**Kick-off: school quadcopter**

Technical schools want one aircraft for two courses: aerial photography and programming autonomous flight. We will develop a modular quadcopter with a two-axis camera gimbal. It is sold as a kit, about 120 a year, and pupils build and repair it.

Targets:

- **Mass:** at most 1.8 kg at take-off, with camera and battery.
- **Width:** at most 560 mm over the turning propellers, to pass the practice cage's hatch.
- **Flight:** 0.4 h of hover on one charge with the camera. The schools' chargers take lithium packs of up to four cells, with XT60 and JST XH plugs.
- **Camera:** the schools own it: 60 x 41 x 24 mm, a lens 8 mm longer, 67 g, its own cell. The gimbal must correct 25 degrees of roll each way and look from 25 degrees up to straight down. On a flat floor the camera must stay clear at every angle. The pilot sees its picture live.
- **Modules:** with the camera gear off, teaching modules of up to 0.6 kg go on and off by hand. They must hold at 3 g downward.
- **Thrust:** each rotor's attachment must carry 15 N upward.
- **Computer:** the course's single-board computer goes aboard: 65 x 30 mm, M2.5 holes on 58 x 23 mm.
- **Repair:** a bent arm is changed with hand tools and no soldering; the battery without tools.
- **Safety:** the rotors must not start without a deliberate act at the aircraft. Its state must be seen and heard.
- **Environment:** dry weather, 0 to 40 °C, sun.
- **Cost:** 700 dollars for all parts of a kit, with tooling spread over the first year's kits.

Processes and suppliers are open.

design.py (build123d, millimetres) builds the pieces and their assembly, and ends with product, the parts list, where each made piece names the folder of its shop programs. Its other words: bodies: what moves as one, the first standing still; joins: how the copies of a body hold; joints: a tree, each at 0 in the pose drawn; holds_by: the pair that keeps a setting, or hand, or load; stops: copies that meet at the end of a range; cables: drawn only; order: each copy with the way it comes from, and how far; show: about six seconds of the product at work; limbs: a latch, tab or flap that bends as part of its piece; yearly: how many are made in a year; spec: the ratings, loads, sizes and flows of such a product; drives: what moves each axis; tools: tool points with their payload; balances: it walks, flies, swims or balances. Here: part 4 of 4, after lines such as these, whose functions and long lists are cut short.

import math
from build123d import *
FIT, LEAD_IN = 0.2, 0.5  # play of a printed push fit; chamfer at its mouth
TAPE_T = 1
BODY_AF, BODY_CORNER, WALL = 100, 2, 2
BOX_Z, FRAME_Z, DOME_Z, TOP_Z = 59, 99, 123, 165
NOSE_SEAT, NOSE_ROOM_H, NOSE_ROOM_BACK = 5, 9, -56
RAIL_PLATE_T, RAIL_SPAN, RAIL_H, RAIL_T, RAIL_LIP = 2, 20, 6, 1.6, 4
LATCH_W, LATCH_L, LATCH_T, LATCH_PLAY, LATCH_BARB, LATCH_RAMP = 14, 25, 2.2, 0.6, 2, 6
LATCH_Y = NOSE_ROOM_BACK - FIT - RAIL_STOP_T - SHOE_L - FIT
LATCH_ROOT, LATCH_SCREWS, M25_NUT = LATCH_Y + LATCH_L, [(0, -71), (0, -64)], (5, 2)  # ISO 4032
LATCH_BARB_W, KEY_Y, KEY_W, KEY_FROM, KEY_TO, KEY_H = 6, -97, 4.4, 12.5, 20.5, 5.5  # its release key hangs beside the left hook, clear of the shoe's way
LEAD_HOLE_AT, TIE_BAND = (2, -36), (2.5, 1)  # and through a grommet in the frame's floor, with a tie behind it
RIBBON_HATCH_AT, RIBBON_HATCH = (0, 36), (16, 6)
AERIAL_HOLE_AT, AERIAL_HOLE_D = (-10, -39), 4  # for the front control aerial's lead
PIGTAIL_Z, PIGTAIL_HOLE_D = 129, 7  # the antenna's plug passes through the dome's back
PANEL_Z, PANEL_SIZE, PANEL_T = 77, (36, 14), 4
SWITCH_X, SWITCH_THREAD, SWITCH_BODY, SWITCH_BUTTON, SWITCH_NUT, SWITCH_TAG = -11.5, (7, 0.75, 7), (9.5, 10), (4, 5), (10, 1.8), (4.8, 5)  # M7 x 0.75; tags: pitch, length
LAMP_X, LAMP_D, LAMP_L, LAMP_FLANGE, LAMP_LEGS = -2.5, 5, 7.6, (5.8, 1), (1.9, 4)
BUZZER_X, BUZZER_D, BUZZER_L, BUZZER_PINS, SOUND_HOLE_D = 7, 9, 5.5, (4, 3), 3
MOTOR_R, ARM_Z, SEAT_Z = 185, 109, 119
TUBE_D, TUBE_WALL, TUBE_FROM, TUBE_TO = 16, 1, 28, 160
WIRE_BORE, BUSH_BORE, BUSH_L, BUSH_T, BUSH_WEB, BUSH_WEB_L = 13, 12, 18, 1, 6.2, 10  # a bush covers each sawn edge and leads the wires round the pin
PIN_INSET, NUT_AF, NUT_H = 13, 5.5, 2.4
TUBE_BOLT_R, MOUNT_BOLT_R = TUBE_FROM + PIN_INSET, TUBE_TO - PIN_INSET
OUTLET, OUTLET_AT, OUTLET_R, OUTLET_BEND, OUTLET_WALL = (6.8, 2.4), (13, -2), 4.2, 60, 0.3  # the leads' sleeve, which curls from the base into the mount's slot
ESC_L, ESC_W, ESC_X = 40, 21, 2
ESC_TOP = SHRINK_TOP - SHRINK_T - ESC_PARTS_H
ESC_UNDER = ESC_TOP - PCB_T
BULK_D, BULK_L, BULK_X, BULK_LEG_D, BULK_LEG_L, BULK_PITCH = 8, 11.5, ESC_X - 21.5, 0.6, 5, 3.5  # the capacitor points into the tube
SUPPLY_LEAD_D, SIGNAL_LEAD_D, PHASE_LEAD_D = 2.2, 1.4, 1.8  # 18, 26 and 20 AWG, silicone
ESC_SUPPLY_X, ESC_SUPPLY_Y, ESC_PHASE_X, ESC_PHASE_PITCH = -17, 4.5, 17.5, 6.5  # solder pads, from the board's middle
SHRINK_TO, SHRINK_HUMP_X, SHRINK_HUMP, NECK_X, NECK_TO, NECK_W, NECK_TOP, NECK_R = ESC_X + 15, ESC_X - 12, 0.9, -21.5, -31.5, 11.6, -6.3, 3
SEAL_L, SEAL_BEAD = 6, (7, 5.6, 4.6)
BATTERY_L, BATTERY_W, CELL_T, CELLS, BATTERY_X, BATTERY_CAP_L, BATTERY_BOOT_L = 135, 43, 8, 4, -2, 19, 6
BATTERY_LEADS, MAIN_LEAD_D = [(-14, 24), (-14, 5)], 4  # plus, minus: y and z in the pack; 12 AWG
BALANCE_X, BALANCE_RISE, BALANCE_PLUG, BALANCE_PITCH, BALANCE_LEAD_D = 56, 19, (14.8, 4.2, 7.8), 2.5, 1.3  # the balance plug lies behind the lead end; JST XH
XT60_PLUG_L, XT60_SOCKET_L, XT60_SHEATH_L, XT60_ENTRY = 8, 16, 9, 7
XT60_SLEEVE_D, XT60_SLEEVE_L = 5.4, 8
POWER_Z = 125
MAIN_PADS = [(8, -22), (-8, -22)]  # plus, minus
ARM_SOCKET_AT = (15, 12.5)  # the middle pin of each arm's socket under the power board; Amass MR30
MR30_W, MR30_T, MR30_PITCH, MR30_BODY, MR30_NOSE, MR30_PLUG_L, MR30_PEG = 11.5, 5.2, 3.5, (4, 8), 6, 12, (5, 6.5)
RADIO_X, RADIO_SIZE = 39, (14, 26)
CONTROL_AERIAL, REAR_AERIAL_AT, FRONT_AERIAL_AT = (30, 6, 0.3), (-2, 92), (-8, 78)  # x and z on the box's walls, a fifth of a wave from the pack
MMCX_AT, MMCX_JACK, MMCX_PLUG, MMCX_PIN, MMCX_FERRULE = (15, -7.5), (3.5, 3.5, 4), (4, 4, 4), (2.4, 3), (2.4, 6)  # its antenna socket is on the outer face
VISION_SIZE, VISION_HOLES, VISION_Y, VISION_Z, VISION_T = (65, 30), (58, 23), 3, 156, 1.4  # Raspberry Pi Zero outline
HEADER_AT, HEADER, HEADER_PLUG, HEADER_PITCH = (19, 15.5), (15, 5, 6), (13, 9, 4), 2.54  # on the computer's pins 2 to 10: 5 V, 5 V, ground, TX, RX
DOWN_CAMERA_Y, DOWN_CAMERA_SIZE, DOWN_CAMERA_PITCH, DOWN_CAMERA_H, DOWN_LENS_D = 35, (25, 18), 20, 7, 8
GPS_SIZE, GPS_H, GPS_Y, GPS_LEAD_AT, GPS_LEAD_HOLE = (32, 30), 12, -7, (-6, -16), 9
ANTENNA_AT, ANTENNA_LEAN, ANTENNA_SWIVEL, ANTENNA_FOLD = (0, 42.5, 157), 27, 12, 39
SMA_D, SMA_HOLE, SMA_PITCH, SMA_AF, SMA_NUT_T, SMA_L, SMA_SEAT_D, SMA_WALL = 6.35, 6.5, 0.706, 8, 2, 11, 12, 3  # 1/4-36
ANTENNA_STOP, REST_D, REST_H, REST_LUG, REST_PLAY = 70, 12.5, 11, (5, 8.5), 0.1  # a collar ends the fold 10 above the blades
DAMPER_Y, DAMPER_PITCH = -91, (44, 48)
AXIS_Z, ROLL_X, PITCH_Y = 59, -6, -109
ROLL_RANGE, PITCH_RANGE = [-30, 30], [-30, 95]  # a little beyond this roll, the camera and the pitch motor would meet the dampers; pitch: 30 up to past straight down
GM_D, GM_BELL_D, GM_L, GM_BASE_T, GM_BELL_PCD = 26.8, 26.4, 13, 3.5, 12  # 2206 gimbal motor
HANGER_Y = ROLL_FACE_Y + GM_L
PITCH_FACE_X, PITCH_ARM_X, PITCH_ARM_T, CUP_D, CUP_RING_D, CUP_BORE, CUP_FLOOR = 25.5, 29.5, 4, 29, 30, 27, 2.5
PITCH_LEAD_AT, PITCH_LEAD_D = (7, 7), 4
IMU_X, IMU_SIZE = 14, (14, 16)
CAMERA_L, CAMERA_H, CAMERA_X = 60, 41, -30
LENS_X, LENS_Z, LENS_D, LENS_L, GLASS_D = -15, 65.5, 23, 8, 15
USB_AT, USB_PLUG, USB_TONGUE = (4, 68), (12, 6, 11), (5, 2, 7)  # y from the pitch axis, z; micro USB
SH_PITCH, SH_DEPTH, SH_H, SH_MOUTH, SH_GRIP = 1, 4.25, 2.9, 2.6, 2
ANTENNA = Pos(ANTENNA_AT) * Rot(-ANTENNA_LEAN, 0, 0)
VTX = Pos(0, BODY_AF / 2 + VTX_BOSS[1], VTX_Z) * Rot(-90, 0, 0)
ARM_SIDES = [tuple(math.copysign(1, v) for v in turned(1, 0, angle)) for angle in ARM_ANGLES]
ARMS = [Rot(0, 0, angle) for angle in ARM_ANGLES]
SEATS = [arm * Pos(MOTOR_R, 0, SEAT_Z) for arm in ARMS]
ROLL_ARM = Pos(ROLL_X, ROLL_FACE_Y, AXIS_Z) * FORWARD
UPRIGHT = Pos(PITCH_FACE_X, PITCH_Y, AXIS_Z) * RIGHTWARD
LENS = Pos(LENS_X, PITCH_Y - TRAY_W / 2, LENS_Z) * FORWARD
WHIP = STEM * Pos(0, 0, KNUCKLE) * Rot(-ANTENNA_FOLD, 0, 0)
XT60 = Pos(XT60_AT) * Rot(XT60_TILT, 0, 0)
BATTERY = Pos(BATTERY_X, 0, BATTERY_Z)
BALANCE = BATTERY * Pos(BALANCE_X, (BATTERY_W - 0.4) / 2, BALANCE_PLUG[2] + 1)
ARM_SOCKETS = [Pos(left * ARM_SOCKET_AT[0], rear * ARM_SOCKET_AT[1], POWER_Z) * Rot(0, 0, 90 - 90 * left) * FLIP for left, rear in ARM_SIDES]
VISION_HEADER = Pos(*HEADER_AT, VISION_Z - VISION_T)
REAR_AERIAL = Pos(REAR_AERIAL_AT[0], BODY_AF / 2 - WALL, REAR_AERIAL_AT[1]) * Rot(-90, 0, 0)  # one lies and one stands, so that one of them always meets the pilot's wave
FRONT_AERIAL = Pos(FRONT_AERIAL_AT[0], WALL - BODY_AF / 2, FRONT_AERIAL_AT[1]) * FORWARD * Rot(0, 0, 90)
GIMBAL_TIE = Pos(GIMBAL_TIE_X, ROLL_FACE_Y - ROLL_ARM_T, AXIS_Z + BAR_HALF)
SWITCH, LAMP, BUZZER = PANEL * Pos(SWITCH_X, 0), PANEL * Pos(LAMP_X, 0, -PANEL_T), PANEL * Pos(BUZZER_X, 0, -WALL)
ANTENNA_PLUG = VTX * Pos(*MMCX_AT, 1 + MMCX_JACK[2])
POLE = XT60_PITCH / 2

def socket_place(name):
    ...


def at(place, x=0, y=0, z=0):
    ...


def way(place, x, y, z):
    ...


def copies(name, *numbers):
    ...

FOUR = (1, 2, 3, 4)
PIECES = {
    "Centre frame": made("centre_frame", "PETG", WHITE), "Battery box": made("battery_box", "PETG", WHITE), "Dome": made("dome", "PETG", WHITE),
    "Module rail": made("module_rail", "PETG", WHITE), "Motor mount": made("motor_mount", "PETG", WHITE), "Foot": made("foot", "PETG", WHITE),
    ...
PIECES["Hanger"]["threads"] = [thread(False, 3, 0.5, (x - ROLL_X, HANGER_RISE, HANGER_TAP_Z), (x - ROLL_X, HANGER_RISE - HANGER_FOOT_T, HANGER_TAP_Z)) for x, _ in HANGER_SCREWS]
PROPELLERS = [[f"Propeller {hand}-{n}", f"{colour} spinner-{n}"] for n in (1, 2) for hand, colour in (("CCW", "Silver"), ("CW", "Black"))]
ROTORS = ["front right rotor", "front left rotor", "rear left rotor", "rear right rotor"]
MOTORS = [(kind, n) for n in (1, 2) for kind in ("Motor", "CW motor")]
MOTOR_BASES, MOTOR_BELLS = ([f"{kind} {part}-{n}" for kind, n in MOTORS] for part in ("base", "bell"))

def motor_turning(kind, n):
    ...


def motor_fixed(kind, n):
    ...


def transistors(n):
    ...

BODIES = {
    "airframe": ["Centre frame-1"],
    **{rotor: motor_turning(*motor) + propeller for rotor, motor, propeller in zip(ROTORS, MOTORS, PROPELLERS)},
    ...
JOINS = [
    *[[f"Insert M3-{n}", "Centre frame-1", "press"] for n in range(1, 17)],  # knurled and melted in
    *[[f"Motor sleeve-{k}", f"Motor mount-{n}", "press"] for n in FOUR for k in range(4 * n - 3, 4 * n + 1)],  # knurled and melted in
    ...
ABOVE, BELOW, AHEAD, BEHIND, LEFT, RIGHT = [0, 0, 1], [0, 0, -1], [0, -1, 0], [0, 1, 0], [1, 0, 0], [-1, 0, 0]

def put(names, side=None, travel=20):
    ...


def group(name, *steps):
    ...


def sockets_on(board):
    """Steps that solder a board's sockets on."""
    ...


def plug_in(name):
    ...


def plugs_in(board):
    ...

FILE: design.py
def arm_steps(n):
    """An arm is wired on the bench: its leads are soldered to the controller, fed through the bushes, and given their plug, which passes the frame's wire bore."""
    outward, motor, screws = way(ARMS[n - 1], 1, 0, 0), MOTORS[n - 1], range(4 * n - 3, 4 * n + 1)
    inward = [-v for v in outward]
    tie = {1: "Black cable ties-1", 3: "Red cable tie-1"}.get(n)
    return [
        group(f"controller {n}", put(f"Speed controller-{n}"), put([*transistors(n), f"Bulk capacitor-{n}"], BELOW), put(f"Gap pad-{n}", BELOW), put(f"Heat spreader-{n}", BELOW),
              {"put": [f"Shrink sleeve-{n}"], "in_place": "threaded"}, put(f"Controller pad-{n}", ABOVE)),
        group(f"tube {n}", put(f"Arm tube-{n}"), put(f"Tube bush-{n}", inward, 25), put(f"Tube bush-{n + 4}", outward, 25)),
        group(f"arm {n}", put(f"Motor mount-{n}"), put(copies("Motor sleeve", *screws), BELOW), put([*motor_fixed(*motor), *motor_turning(*motor), "{} outlet-{}".format(*motor)], ABOVE),
              put(copies("Motor screw", *screws), BELOW), put(f"@tube {n}", inward, 35), put(f"Tube nut-{n}", BELOW, 40), put(f"Mount bolt-{n}", ABOVE, 25), put(f"Leg-{n}", BELOW), put(f"Foot-{n}", BELOW),
              {"put": [f"@controller {n}"], "path": [[0, 0, -0.15], [round(15 * v, 2) for v in outward], [0, 0, -20]]}, {"put": [f"Phase seal-{n}"], "in_place": "poured"},
              *([{"put": [tie], "in_place": "tied"}] if tie else [])),
        put(f"@arm {n}", outward, 35)]


ORDER = [
    put("Centre frame-1"), put(copies("Insert M3", *range(1, 9)), ABOVE), put(copies("Insert M3", *range(9, 17)), BELOW), put(copies("Insert M2.5", 9, 10), BEHIND),
    put("Harness grommet-1", AHEAD), put("Harness grommet-2", BELOW), {"put": ["Lead tie-1"], "in_place": "tied"},
    *[step for n in FOUR for step in arm_steps(n)],
    put(copies("Tube nut", 5, 6, 7, 8), BELOW, 25), put(copies("Clamp washer", *FOUR), ABOVE), put(copies("Clamp screw", *FOUR), ABOVE, 30),
    put(copies("Tube washer", *FOUR), ABOVE), put(copies("Tube bolt", *FOUR), ABOVE),
    group("box", put("Battery box-1"), put(copies("Grip pad", 1, 2), ABOVE, 45), put(copies("Control aerial", 1, 2), ABOVE, 45), put("Down camera-1", ABOVE, 45), put(copies("Down camera screw", 1, 2), ABOVE, 45),
          *[{"put": [name], "path": [[0, -15, 0], [0, 0, 30]]} for name in ("Buzzer-1", "Status lamp-1", "Safety switch-1")], put("Switch nut-1", BEHIND),
          {"put": copies("Battery strap", 1, 2), "in_place": "threaded"}),
    put("@box", BELOW, 50), put(copies("Box bolt", *FOUR), BELOW, 50),
    put("Radio tape-1", ABOVE, 30), put("Control receiver-1", ABOVE, 30), put("Video transmitter-1", BEHIND), put(copies("Transmitter screw", 1, 2), BEHIND),
    group("power", put("Power board-1"), put("Main fuse-1", ABOVE, 10), *sockets_on("power"), put(copies("Arm socket", *FOUR), BELOW, 10)), put("@power", ABOVE), put(copies("Standoff", *FOUR), ABOVE),
    *[put(f"Arm plug-{n}", way(place, 1, 0, 0), 7) for n, place in zip(FOUR, ARM_SOCKETS)], *plugs_in("power"),
    group("control", put("Flight controller-1"), *sockets_on("control"), put(copies("Soft mount", *FOUR), ABOVE)),
    put("@control", ABOVE), put(copies("Stack screw", *FOUR), ABOVE), *plugs_in("control"),
    group("dome", put("Dome-1"), put(copies("Insert M2.5", *range(1, 9)), BELOW, 40), put("Antenna socket-1", way(ANTENNA, 0, 0, -1), 45), put("Antenna nut-1", way(ANTENNA, 0, 0, 1)),
          group("vision", put("Vision computer-1"), put("Vision header-1", BELOW), put("Vision plug-1", AHEAD, 4)), put("@vision", BELOW, 40), put(copies("Vision screw", *FOUR), BELOW, 40),
          put("Satellite tape-1", ABOVE), put("Satellite receiver-1", ABOVE),
          group("rail", put("Module rail-1"), put("Rail latch-1", ABOVE), put(copies("Latch screw", 1, 2), BELOW), put(copies("Latch nut", 1, 2), ABOVE)),
          put("@rail", BELOW), put(copies("Rail screw", *FOUR), BELOW)),
    put("@dome", ABOVE, 50), put(copies("Dome screw", *FOUR), ABOVE, 45), put("Antenna plug-1", BEHIND, 6),
    group("gimbal", put("Hanger-1"), put("Roll stop pin-1", AHEAD), put(motor_fixed("Gimbal motor", 1) + ["Gimbal motor bell-1"], AHEAD), put(copies("Roll motor screw", *FOUR), BEHIND),
          put("Roll arm-1", AHEAD), put(copies("Roll arm screw", *FOUR), AHEAD),
          group("cradle", put("Pitch arm-1"), put("Lead bush-1", LEFT), put(motor_fixed("Gimbal motor", 2) + ["Gimbal motor bell-2"], RIGHT), put(copies("Pitch motor screw", *FOUR), LEFT),
                group("upright", put("Upright-1"), put("Pitch stop pin-1", LEFT)), put("@upright", RIGHT), put(copies("Upright screw", *FOUR), RIGHT), put("Tray-1", RIGHT),
                put(copies("Tray screw", 1, 2), LEFT), put("Sensor tape-1", BELOW), put("Gimbal sensor-1", BELOW)),
          put("@cradle", LEFT), put(copies("Corner screw", 1, 2), LEFT),
          group("gimbal board", put("Gimbal board-1"), *sockets_on("gimbal")), put("@gimbal board", ABOVE), put(copies("Hanger screw", 1, 2), ABOVE),
          *plugs_in("gimbal"), {"put": ["Gimbal tie-1"], "in_place": "tied"}, put(copies("Damper", *FOUR), ABOVE),
          group("upper plate", put("Upper plate-1"), put(copies("Spacer", *FOUR), ABOVE), put(copies("Lock nut", *FOUR), BELOW)), put("@upper plate", ABOVE)),
    put("@gimbal", BELOW, 30), put(copies("Nose bolt", *FOUR), ABOVE, 35), plug_in("gimbal supply"),
    put(["Camera-1", "Lens ring-1", "Lens glass-1"], AHEAD, 40), put("Lens plate-1", AHEAD), {"put": ["Camera strap-1"], "in_place": "tied"}, put("Video plug-1", LEFT, 7),
    put(["Battery-1", "Battery head-1", "Battery boot-1", "Balance plug-1"], LEFT, 130),  # through the slackened straps
    group("antenna", put(["Antenna stem-1", "Antenna whip-1"]), put("Antenna rest-1", way(ANTENNA, 0, 0, -1), 30)), put("@antenna", way(ANTENNA, 0, 0, 1)),
    *[put(propeller, ABOVE) for propeller in PROPELLERS],
    put(["Power socket-1", "Power socket sheath-1"], BELOW, 20), put("Battery plug-1", LEFT, 10),  # both hang on their leads, soldered on beforehand
    put(["Red sleeve-1", "Black sleeve-1"], LEFT, 10),
]


def course(points):
    """Bodies, places and directions along a cable. A point with a name before it lies on that body; the first, the last and any that is guided have their direction after them."""
    rows = [p if isinstance(p[0], str) else ("airframe", *p) for p in points]
    spots = [Vector(row[1:4]) for row in rows]
    steps = [(b - a).normalized() for a, b in zip(spots, spots[1:])]
    ways = [Vector(row[4]) if len(row) > 4 else steps[k - 1] + steps[k] for k, row in enumerate(rows)]
    return [(row[0], spot, w.normalized()) for row, spot, w in zip(rows, spots, ways)]


def strand(d, colour, stations):
    return {"d": d, "finish": f"{colour} rubber", "through": [[body, [round(v, 2) for v in spot], [round(v, 3) for v in w]] for body, spot, w in stations]}


def lead(d, colour, *points):
    return strand(d, colour, course(points))


def on(place, *points):
    """Points given in a piece's coordinates."""
    return [(*at(place, *p[:3]), *[way(place, *w) for w in p[3:]]) for p in points]


def plug_back(name, direction):
    return on(socket_place(name), (0, -SH_MOUTH - SH_GRIP, SH_H / 2, direction))[0]


def ribbon(d, colours, across, pitch, points, row=None):
    """Cores that leave a plug at its pitch and run on side by side; a way without a colour is empty. They turn into the ways of a second plug, where row is the step from core to core."""
    stations, across, sides = course(points), Vector(across), []
    for _, _, w in stations:
        across = (across - w * across.dot(w)).normalized()
        sides.append(across * (d + 0.1 if sides else pitch))
    if row is not None:
        sides[-2:] = (sides[-2] + row).normalized() * sides[-2].length, row
    return [strand(d, colour, [(body, spot + side * (k - (len(colours) - 1) / 2), w) for (body, spot, w), side in zip(stations, sides)]) for k, colour in enumerate(colours) if colour]


def loom(name, d, colours, *points, row=None):
    return ribbon(d, colours, way(socket_place(name), 1, 0, 0), SH_PITCH, [plug_back(name, AHEAD), *points], row)


def parted(cores, *ends):
    """A loom's cores, each run on to a terminal of its own."""
    return [{**core, "through": core["through"] + lead(core["d"], "black", *end)["through"]} for core, end in zip(cores, ends)]


def arm_leads(arm, seat, left, rear):
    """From the plug, in a loop that lets it be pulled, over the frame's rib and through the bushes' channels and the sleeve's neck to the controller; then the three phases."""
    hand, back, level = left * rear, ARM_SOCKET_AT[0] + MR30_BODY[1] + MR30_PLUG_L, POWER_Z - MR30_T / 2
    pad_x, tip, axis, leads = ESC_X + ESC_SUPPLY_X, ESC_X + ESC_PHASE_X, ARM_Z - SEAT_Z, []
    for pin, (d, loop, mouth, (side, rise), (y, z)) in zip((1, 0, -1), ARM_LANES):
        start = (left * back, rear * (ARM_SOCKET_AT[1] + pin * MR30_PITCH), level, (left, 0, 0))
        tube = [(r, hand * side, ARM_Z + rise, LEFT) for r in (TUBE_FROM + PIN_INSET - BUSH_WEB_L / 2 + 1, MOUNT_BOLT_R + 2)]
        neck = [(x, hand * y, axis + z, LEFT) for x in (NECK_TO, BULK_X - 1)]
        leads.append(lead(d, {1: RED, 0: "white", -1: "black"}[hand * pin], start, *[(left * x, rear * y, z) for x, y, z in loop], *on(arm, *[(r, hand * t, z) for r, t, z in mouth], *tube),
                          *on(seat, *neck, (pad_x, hand * pin * ESC_SUPPLY_Y, ESC_TOP + d / 2, (1, 0 if pin else -hand, 0 if pin else -0.5)))))
    (x, z), joint = OUTLET_AT, ESC_UNDER - PHASE_LEAD_D / 2 - 0.1
    phases = [lead(PHASE_LEAD_D, colour, *on(seat, (x, 2 * y, z + OUTLET_R, LEFT), (x + OUTLET_R - 0.3, 2.1 * y, z + 1.4, (0.2, 0, -1)), (17.6, 2.8 * y, -4.1), (23, 4.2 * y, -5.8, LEFT), (27.5, 5.8 * y, -8.9, BELOW),
                                             (SHRINK_TO + SEAL_BEAD[0], ESC_PHASE_PITCH * y, joint, RIGHT), (tip, ESC_PHASE_PITCH * y, joint, RIGHT)))
              for y, colour in ((-1, "black"), (0, RED), (1, YELLOW))]
    return [*leads, *phases]


def aerial_lead(rear, *points):
    """From one end of the receiver, round a clamp's ear, over its socket and down through the frame's floor."""
    way_out = ((-41.6, 15.4, 105.2), (-44.3, 18.6, 109), (-43, 22, 116), (-36, 25, 121.3), (-27, 23.2, 121.6), (-19, 25.5, 121), (-12, 32, 115))
    return lead(1.1, "grey", (-RADIO_X, rear * 12.75, RADIO_TOP - 2, (-0.8, rear, 0.2)), *[(x, rear * y, z) for x, y, z in way_out], *points)


RED, YELLOW, GREEN, ROLL, PITCH = "#c0281e", "#d9b648", "#1f7a4d", "roll link", "pitch link"
ARM_LANES = [  # the rear left arm's three leads, outer pin first: diameter; loop (x, y, z); into the tube (along, across, z); in the tube, and beside the capacitor (across, up)
    (SUPPLY_LEAD_D, [(41.8, 15.5, 116), (36, 13.2, 109.6), (29, 9.8, 112.5), (22.5, 7.4, 117)], [(16.5, -4, 117), (18, 3, 113.5), (25, 3.9, 110.5)], (4.4, 0.6), (4.1, 1.45)),
    (SIGNAL_LEAD_D, [(40.5, 12, 117.5), (36, 10.3, 112.5), (29, 8.2, 115.5), (22.5, 6.2, 118.8)], [(18, -4, 118.5), (19.5, 0.5, 116), (25.5, 1.8, 113)], (3.9, 3), (2.5, 2.55)),
    (SUPPLY_LEAD_D, [(41.8, 8.3, 116), (36, 7, 109.6), (29, 6, 111.8), (22.5, 5.9, 114.6)], [(14.5, -5.5, 114.6), (16, 1, 111.5), (23.5, 0.8, 109), (30, -2.4, 109)], (-4.4, 0.6), (-4.1, 1.45))]
XT60_BACK, XT60_FRONT = XT60_PLUG_L, -XT60_SOCKET_L - XT60_SHEATH_L
PLUS_TAB, MINUS_TAB = (on(BATTERY, (BATTERY_L / 2 - BATTERY_CAP_L, y, z, LEFT), (BATTERY_L / 2 - BATTERY_BOOT_L, y, z), (BATTERY_L / 2, y, z)) for y, z in BATTERY_LEADS)
PLUS_END, MINUS_END = (on(XT60, (XT60_BACK + XT60_SLEEVE_L, y, 0, RIGHT), (XT60_BACK, y, 0, RIGHT)) for y in (-POLE, POLE))
RADIO_TOP = FRAME_Z + WALL + TAPE_T + 4
PLUS_WAY, MINUS_WAY = ([(LEAD_HOLE_AT[0] + side * MAIN_LEAD_D / 2, LEAD_HOLE_AT[1], FRAME_Z + rise, ABOVE) for rise in (0, 5)] for side in (1, -1))  # through the grommet
PANEL_ENDS = [on(place, (x, -4.5, tip - 3.5, (0, 1, 0.1)), (x, 0, tip, ABOVE)) for place, tip, xs in (  # the buzzer; the lamp's green, anode and red; the switch
    (BUZZER, -BUZZER_L - BUZZER_PINS[1], (BUZZER_PINS[0] / 2, -BUZZER_PINS[0] / 2)), (LAMP, -LAMP_FLANGE[1] - LAMP_LEGS[1], (LAMP_LEGS[0], 0, -LAMP_LEGS[0])),
    (SWITCH, -PANEL_T - SWITCH_BODY[1] - SWITCH_TAG[1], (SWITCH_TAG[0] / 2, -SWITCH_TAG[0] / 2))) for x in xs]


def tied(y, z):
    """A place in the bundle under the gimbal's tie."""
    return (ROLL, *at(GIMBAL_TIE, 0, y, z), LEFT)


# Rails. Battery 14.8 V (16.8 V full), 12 A in hover, 60 A peak: 12 AWG through the XT60 pair, the only isolator, to the power board, whose 80 A fuse feeds all that follows.
#   A flight pack has no cut-off, which would stop the rotors in the air: the flight controller watches its voltage, and the charger each cell by the balance plug.
#   14.8 V, 15 A peak each: power board -> arm plug -> 18 AWG pair in each tube -> speed controller (its gate drivers have their own 12 V) -> three 20 AWG phase leads -> rotor motor.
#   12 V, 2 A: converter on the power board, behind its own 3 A fuse -> gimbal board (roll and pitch drivers, 0.6 A each) and video transmitter (0.2 A).
#   5 V, 2 A: converter on the power board, behind its own 2 A fuse -> link cable -> flight controller -> satellite receiver, control receiver, vision computer,
#     and by the panel's loom the status lamp (2 x 0.02 A) and the buzzer (0.03 A), each switched by a transistor of its own.
#   3.3 V: regulators on each board; gimbal board -> gimbal sensor; vision computer -> ribbon -> down camera. The action camera has its own cell.
# Signals. Two aerials -> control receiver -> flight controller -> link -> power board -> white lead in each tube (throttle out, current and speed back), and -> gimbal feed (tilt).
#   Video: camera -> gimbal board -> gimbal feed -> power board -> transmitter -> antenna. Vision computer <-> flight controller: serial, each TX to the other's RX.
#   Safety switch -> panel's loom -> flight controller. There are no brakes or encoders.
# Stop. The rotors can't be armed until the safety button is held for a second. The pilot's arming switch, or that button again on the ground, cuts them:
#   the flight controller then ends the throttle frames, and each speed controller opens its bridge.
#   The lamp is green when safe (blinking without a fix) and red when live; the buzzer sounds on arming, on a low pack and on a lost link.
#   On a lost link or a low pack it flies on: it holds, returns by the satellite receiver, lands and only then disarms; without a fix it descends on the barometer.
CABLES = [
    lead(MAIN_LEAD_D, RED, *PLUS_TAB, (74, -15, 84.5), (90, -23, 78), (101.5, -33, 70), (107, -45, 59), (100, -52.8, 54.9), *PLUS_END),
    lead(MAIN_LEAD_D, "black", *MINUS_TAB, (73, -16, 68), (81, -26, 75), (90, -34, 82), (101, -41, 82.5), (110, -45, 70), (102, -47.8, 60.2), *MINUS_END),
    lead(MAIN_LEAD_D, RED, *on(XT60, (XT60_FRONT, -POLE, 0, (-1, 0.2, 0.3))), (39, -56, 64), (29, -57, 78), (19, -54, 85), (7.5, -43, 88, (-0.4, 0.85, 0.3)), *PLUS_WAY, (6, -29, 114.5, (0.25, 0.9, 0.45)), (*MAIN_PADS[0], POWER_Z, ABOVE)),
    lead(MAIN_LEAD_D, "black", *on(XT60, (XT60_FRONT, POLE, 0, (-1, 0, 0.3))), (38, -51, 65), (25, -53, 76), (13, -52, 82), (2, -43, 87.5, (-0.3, 0.85, 0.45)), *MINUS_WAY, (-4, -29, 114.5, (-0.5, 0.85, 0.4)), (*MAIN_PADS[1], POWER_Z, ABOVE)),
    *ribbon(BALANCE_LEAD_D, ["black", "white", YELLOW, "blue", RED], LEFT, BALANCE_PITCH,
            on(BALANCE, (0, BALANCE_PLUG[1] / 2, 0, ABOVE), (0, 4.5, 6.5), (0, 6, 14), (0, 0, BALANCE_RISE, AHEAD))),
    *[cable for arm, seat, sides in zip(ARMS, SEATS, ARM_SIDES) for cable in arm_leads(arm, seat, *sides)],
    *loom("power link", 0.9, [RED, RED, "black", "black", GREEN, *["white"] * 4, YELLOW], (-37, 14, 135.6), plug_back("control link", BEHIND)),
    # The gimbal's feed goes round a damper in a loose loop, so that it passes on no shaking; its plug is pulled from the side. Ways 2 to 7 go to ways 7 to 2
    *loom("gimbal feed", 0.9, [None, RED, RED, "black", "black", "white", YELLOW, None], (-16, -36, 126), (-10, -40, 120), (-3, -42, 114), (0, -46, 110.3), (0, -52, 110, AHEAD), (7, -58.5, 108.5),
          (22, -55.5, 106), (34, -64, 104), (35, -81, 102.5), (29, -93.5, 103), plug_back("gimbal supply", BEHIND), row=Vector(way(socket_place("gimbal supply"), -SH_PITCH, 0, 0))),
    *loom("video feed", 0.9, [None, RED, "black", YELLOW, "black", None, None], (36, 19, 128), (31, 28.5, 127), (19, 32, 125), (7, 34, 118), (-1, 40, 112.5), *on(VTX, (-2.5, 0, -7, ABOVE), (-2.5, 0, -3, ABOVE))),
    *loom("receiver", 0.9, [RED, "black", "white", YELLOW], (-36, -11, 139), (-40, -2, 127), (-RADIO_X, 0, RADIO_TOP, BELOW)),
    aerial_lead(1, (-6, RIBBON_HATCH_AT[1], FRAME_Z + 1, BELOW), (-5.5, 40, 94), *on(REAR_AERIAL, (0, 0, -CONTROL_AERIAL[2], (0.4, 0, 1)))),
    aerial_lead(-1, (*AERIAL_HOLE_AT, FRAME_Z + 1, BELOW), (-9.5, -41, 88), *on(FRONT_AERIAL, (0, 0, -CONTROL_AERIAL[2], (-1, 0, 0.6)))),
    *parted(loom("panel", 0.9, [None, "blue", RED, GREEN, RED, "#d2521c", "white", "black", None], (35, 17, 140), (33, 27, 135.5), (21, 33, 132.5), (8, 31.5, 131), (-1, 30.5, 124), (-2, 31, 114),
                 (-1, 34.5, 104), (-1, 35, 97, BELOW), (-1, 34.5, 93, BELOW)), *PANEL_ENDS),
    # The dome lifts 70 on the loops of the satellite and vision leads, which are then unplugged at the flight controller. Its pigtail is unplugged first, outside.
    # On the camera's ribbon, which is folded under the computer, it then turns over behind the frame.
    *loom("satellite", 0.9, [RED, "black", "white", YELLOW, GREEN, "blue"], (-14, -32.2, 146.1, ABOVE), (-14, -29, 149, BEHIND), (-19, -18, 148.7), (-21, -5, 148.7), (-9, 2, 148.7), (2, -5, 148.7), (3, -20, 150),
          (-2, -25, 155), (-5.5, -18, 159), (*GPS_LEAD_AT, TOP_Z + TAPE_T, ABOVE)),
    *loom("vision", 0.9, [RED, RED, "black", "white", YELLOW], (36.5, -18, 143.2), (34.5, -27, 143.2), (24, -36, 143.5), (12, -37, 144), (9.5, -27, 145), (19, -21, 146.5), (25, -12, 148), (19.5, -1, 150, BEHIND),
          *on(VISION_HEADER, (0, -HEADER_PLUG[1], 0.5 - HEADER[2] + HEADER_PLUG[2] / 2, BEHIND)), row=Vector(RIGHT) * HEADER_PITCH),
    lead(1.4, "#b08a5a", *on(ANTENNA_PLUG, (0, -MMCX_FERRULE[1], MMCX_PLUG[2] / 2, AHEAD)), (12, 63, 131), (4, 60.5, 131.5), (0, 51, PIGTAIL_Z, AHEAD), (-1, 46.4, 133.5, ABOVE), (-1.7, 46.4, 138.8, ABOVE),
         (-1.5, 42.1, 143, AHEAD), *on(ANTENNA, (0, 0, -SMA_WALL - 6, ABOVE))),

    lead(0.5, "#c98a2b", (-32, VISION_Y, 154, RIGHT), (-36.5, 6, 152.3), (-32, 11, 150.6, LEFT), (4, 12, 150.7, LEFT), (6, 12, 148.7, BELOW), (4, 12, 146.7, RIGHT), (-22, 14, 147.2), (-31, 23, 145.5), (-24, 32, 141),
         (-18, 36, 131), (-7, 42, 127), (4, 43, 121), (4, 40, 110), (3, 38, 102), (3, 38, 94), (2.5, 35, 82), (0, DOWN_CAMERA_Y, BOX_Z + DOWN_CAMERA_H + 3, BELOW)),
    # The gimbal's leads hang in a loop that pays out as it rolls, and are tied to the roll arm. Those that go on to the pitch link cross on its axis, so that they only twist.
    *loom("roll", 0.9, ["#d2521c", "white", "#6b4423"], (-25, -82, 95), (-24, -70, 86), (-27, -60, 72), (-25, -60, 62), (ROLL_X - GM_D / 2, HANGER_Y - 1.8, AXIS_Z, LEFT)),
    *loom("pitch", 0.9, ["black", RED, YELLOW], (11, -83.5, 94.5), (4, -81.5, 89), (-3, -81.5, 82), (0, -81.5, 74.5), tied(-1.5, 2.3), (ROLL, 25, -81, 73), (ROLL, 35, -83, 72), (ROLL, 43, -90, 70),
          (ROLL, 47, -98, 67.5), (ROLL, PITCH_FACE_X + GM_L + CUP_FLOOR + 1, PITCH_Y + PITCH_LEAD_AT[0], AXIS_Z + PITCH_LEAD_AT[1], RIGHT),
          (ROLL, PITCH_FACE_X + GM_L, PITCH_Y + PITCH_LEAD_AT[0], AXIS_Z + PITCH_LEAD_AT[1], RIGHT)),
    *loom("sensor", 0.5, ["black"] * 4, (2, -82.5, 94.5), (-4, -80.5, 88), (-7, -80.5, 80), (-1, -80.5, 72.5), tied(-1.7, 1.2), (ROLL, 25, -81, 71), (ROLL, 34, -83, 69.5), (ROLL, 39, -90, 64), (ROLL, 43, -98, 60),
          (ROLL, 43.2, -106, 59), (ROLL, 46, PITCH_Y, AXIS_Z, LEFT), (PITCH, 49, -111, 55.5), (PITCH, 46, -116.5, 46), (PITCH, 38, -120, 40), (PITCH, 30, -120.5, 38.5), (PITCH, 27, -115, 33),
          (PITCH, IMU_X + IMU_SIZE[0] / 2, PITCH_Y, 31.5, RIGHT)),
    *loom("video", 0.9, [YELLOW, "black"], (-7, -84.3, 94.5), (-13, -84, 88), (-15.5, -83.5, 80), (-10, -83, 73), (3, -82, 70.8), tied(-2.2, 0.2), (ROLL, 20.5, -80.5, 73), (ROLL, 19.5, -85, 80), (ROLL, 19, -95, 76), (ROLL, 19.3, -105, 64),
          (ROLL, 15, PITCH_Y, AXIS_Z, RIGHT), (PITCH, 8.5, -110, 57), (PITCH, 7, -110, 51.5), (PITCH, 12, -107, 49.5), (PITCH, 15.5, -103.5, 56), (PITCH, 16, -104, 64),
          (PITCH, CAMERA_X + CAMERA_L / 2 + USB_PLUG[0], PITCH_Y + USB_AT[0], USB_AT[1], RIGHT)),
]


def flying(turns, **gimbal):
    return {"move": {**{rotor: (-1) ** k * 360 * turns for k, rotor in enumerate(ROTORS)}, **gimbal}, "seconds": 1.2, "steady": True}


product = {
    "name": "Modular quadcopter with two-axis camera gimbal",
    "yearly": 120,
    "pieces": PIECES,
    "bodies": BODIES,
    "joins": JOINS,
    "joints": [
        *[{"name": rotor, "type": "hinge", "on": "airframe", "moves": rotor, "at": at(seat), "axis": ABOVE} for rotor, seat in zip(ROTORS, SEATS)],
        {"name": "roll", "type": "hinge", "on": "airframe", "moves": "roll link", "at": at(ROLL_ARM), "axis": BEHIND, "range": ROLL_RANGE},
        {"name": "pitch", "type": "hinge", "on": "roll link", "moves": "pitch link", "at": at(UPRIGHT), "axis": LEFT, "range": PITCH_RANGE},
        {"name": "antenna", "type": "hinge", "on": "airframe", "moves": "whip", "at": at(WHIP), "axis": way(WHIP, -1, 0, 0), "range": [-ANTENNA_FOLD, ANTENNA_STOP - ANTENNA_FOLD],
         "holds_by": ["Antenna stem-1", "Antenna whip-1"]}],  # by the bought knuckle's friction; it is unscrewed for transport
    "stops": [{"joint": "antenna", "at": ANTENNA_STOP - ANTENNA_FOLD, "between": ["Antenna whip-1", "Antenna rest-1"]},
              *[{"joint": "roll", "at": end, "between": ["Roll arm-1", "Roll stop pin-1"]} for end in ROLL_RANGE],
              *[{"joint": "pitch", "at": end, "between": ["Pitch stop pin-1", "Pitch arm-1"]} for end in PITCH_RANGE]],
    "limbs": [{"name": "latch", "of": "Rail latch-1", "box": [[-LATCH_W, LATCH_Y - LATCH_RAMP - FIT, -KEY_H - FIT], [KEY_TO + FIT, LATCH_ROOT, NOSE_ROOM_H]],
               "at": [0, LATCH_ROOT, DOME_Z + RAIL_PLATE_T + LATCH_T / 2], "axis": RIGHT, "range": [0, round(math.degrees((LATCH_BARB + 0.3) / LATCH_L), 1)]}],
    "drives": [  # 920 KV gives 0.0104 N m/A: 10 A steady, 15 A peak; 140 KV gives 0.068 N m/A: 0.4 A steady, 0.6 A peak
        *[{"joint": rotor, "by": [base, bell], "rated": 0.1, "peak": 0.155, "speed": 54000} for rotor, base, bell in zip(ROTORS, MOTOR_BASES, MOTOR_BELLS)],
        *[{"joint": joint, "by": [f"Gimbal motor base-{n}", f"Gimbal motor bell-{n}"], "rated": 0.027, "peak": 0.04, "speed": 200} for n, joint in ((1, "roll"), (2, "pitch"))]],
    "tools": [{"on": "Module rail-1", "at": [0, DAMPER_Y, DOME_Z - RAIL_H], "payload_kg": 0.6},  # a load module latches on the rail in the gimbal's place
              {"on": "Camera-1", "at": at(LENS, 0, 0, LENS_L), "payload_kg": 0}],
    "balances": True,
    "cables": CABLES,
    "order": ORDER,
    "show": [flying(3, pitch=45), flying(6, pitch=90), flying(9, pitch=20, roll=20), flying(12, pitch=-25, roll=-20), flying(15, pitch=0, roll=0)],
    "spec": {"grams": 1600, "volts": 14.8, "watts": 180, "run_hours": 0.4,
             "loads": [{"on": base, "newtons": 15, "way": ABOVE, "at": at(seat)} for base, seat in zip(MOTOR_BASES, SEATS)]
             + [{"on": "Module rail-1", "newtons": 18, "way": BELOW, "at": [0, DAMPER_Y, DOME_Z]}]},  # the payload at 3 g
}
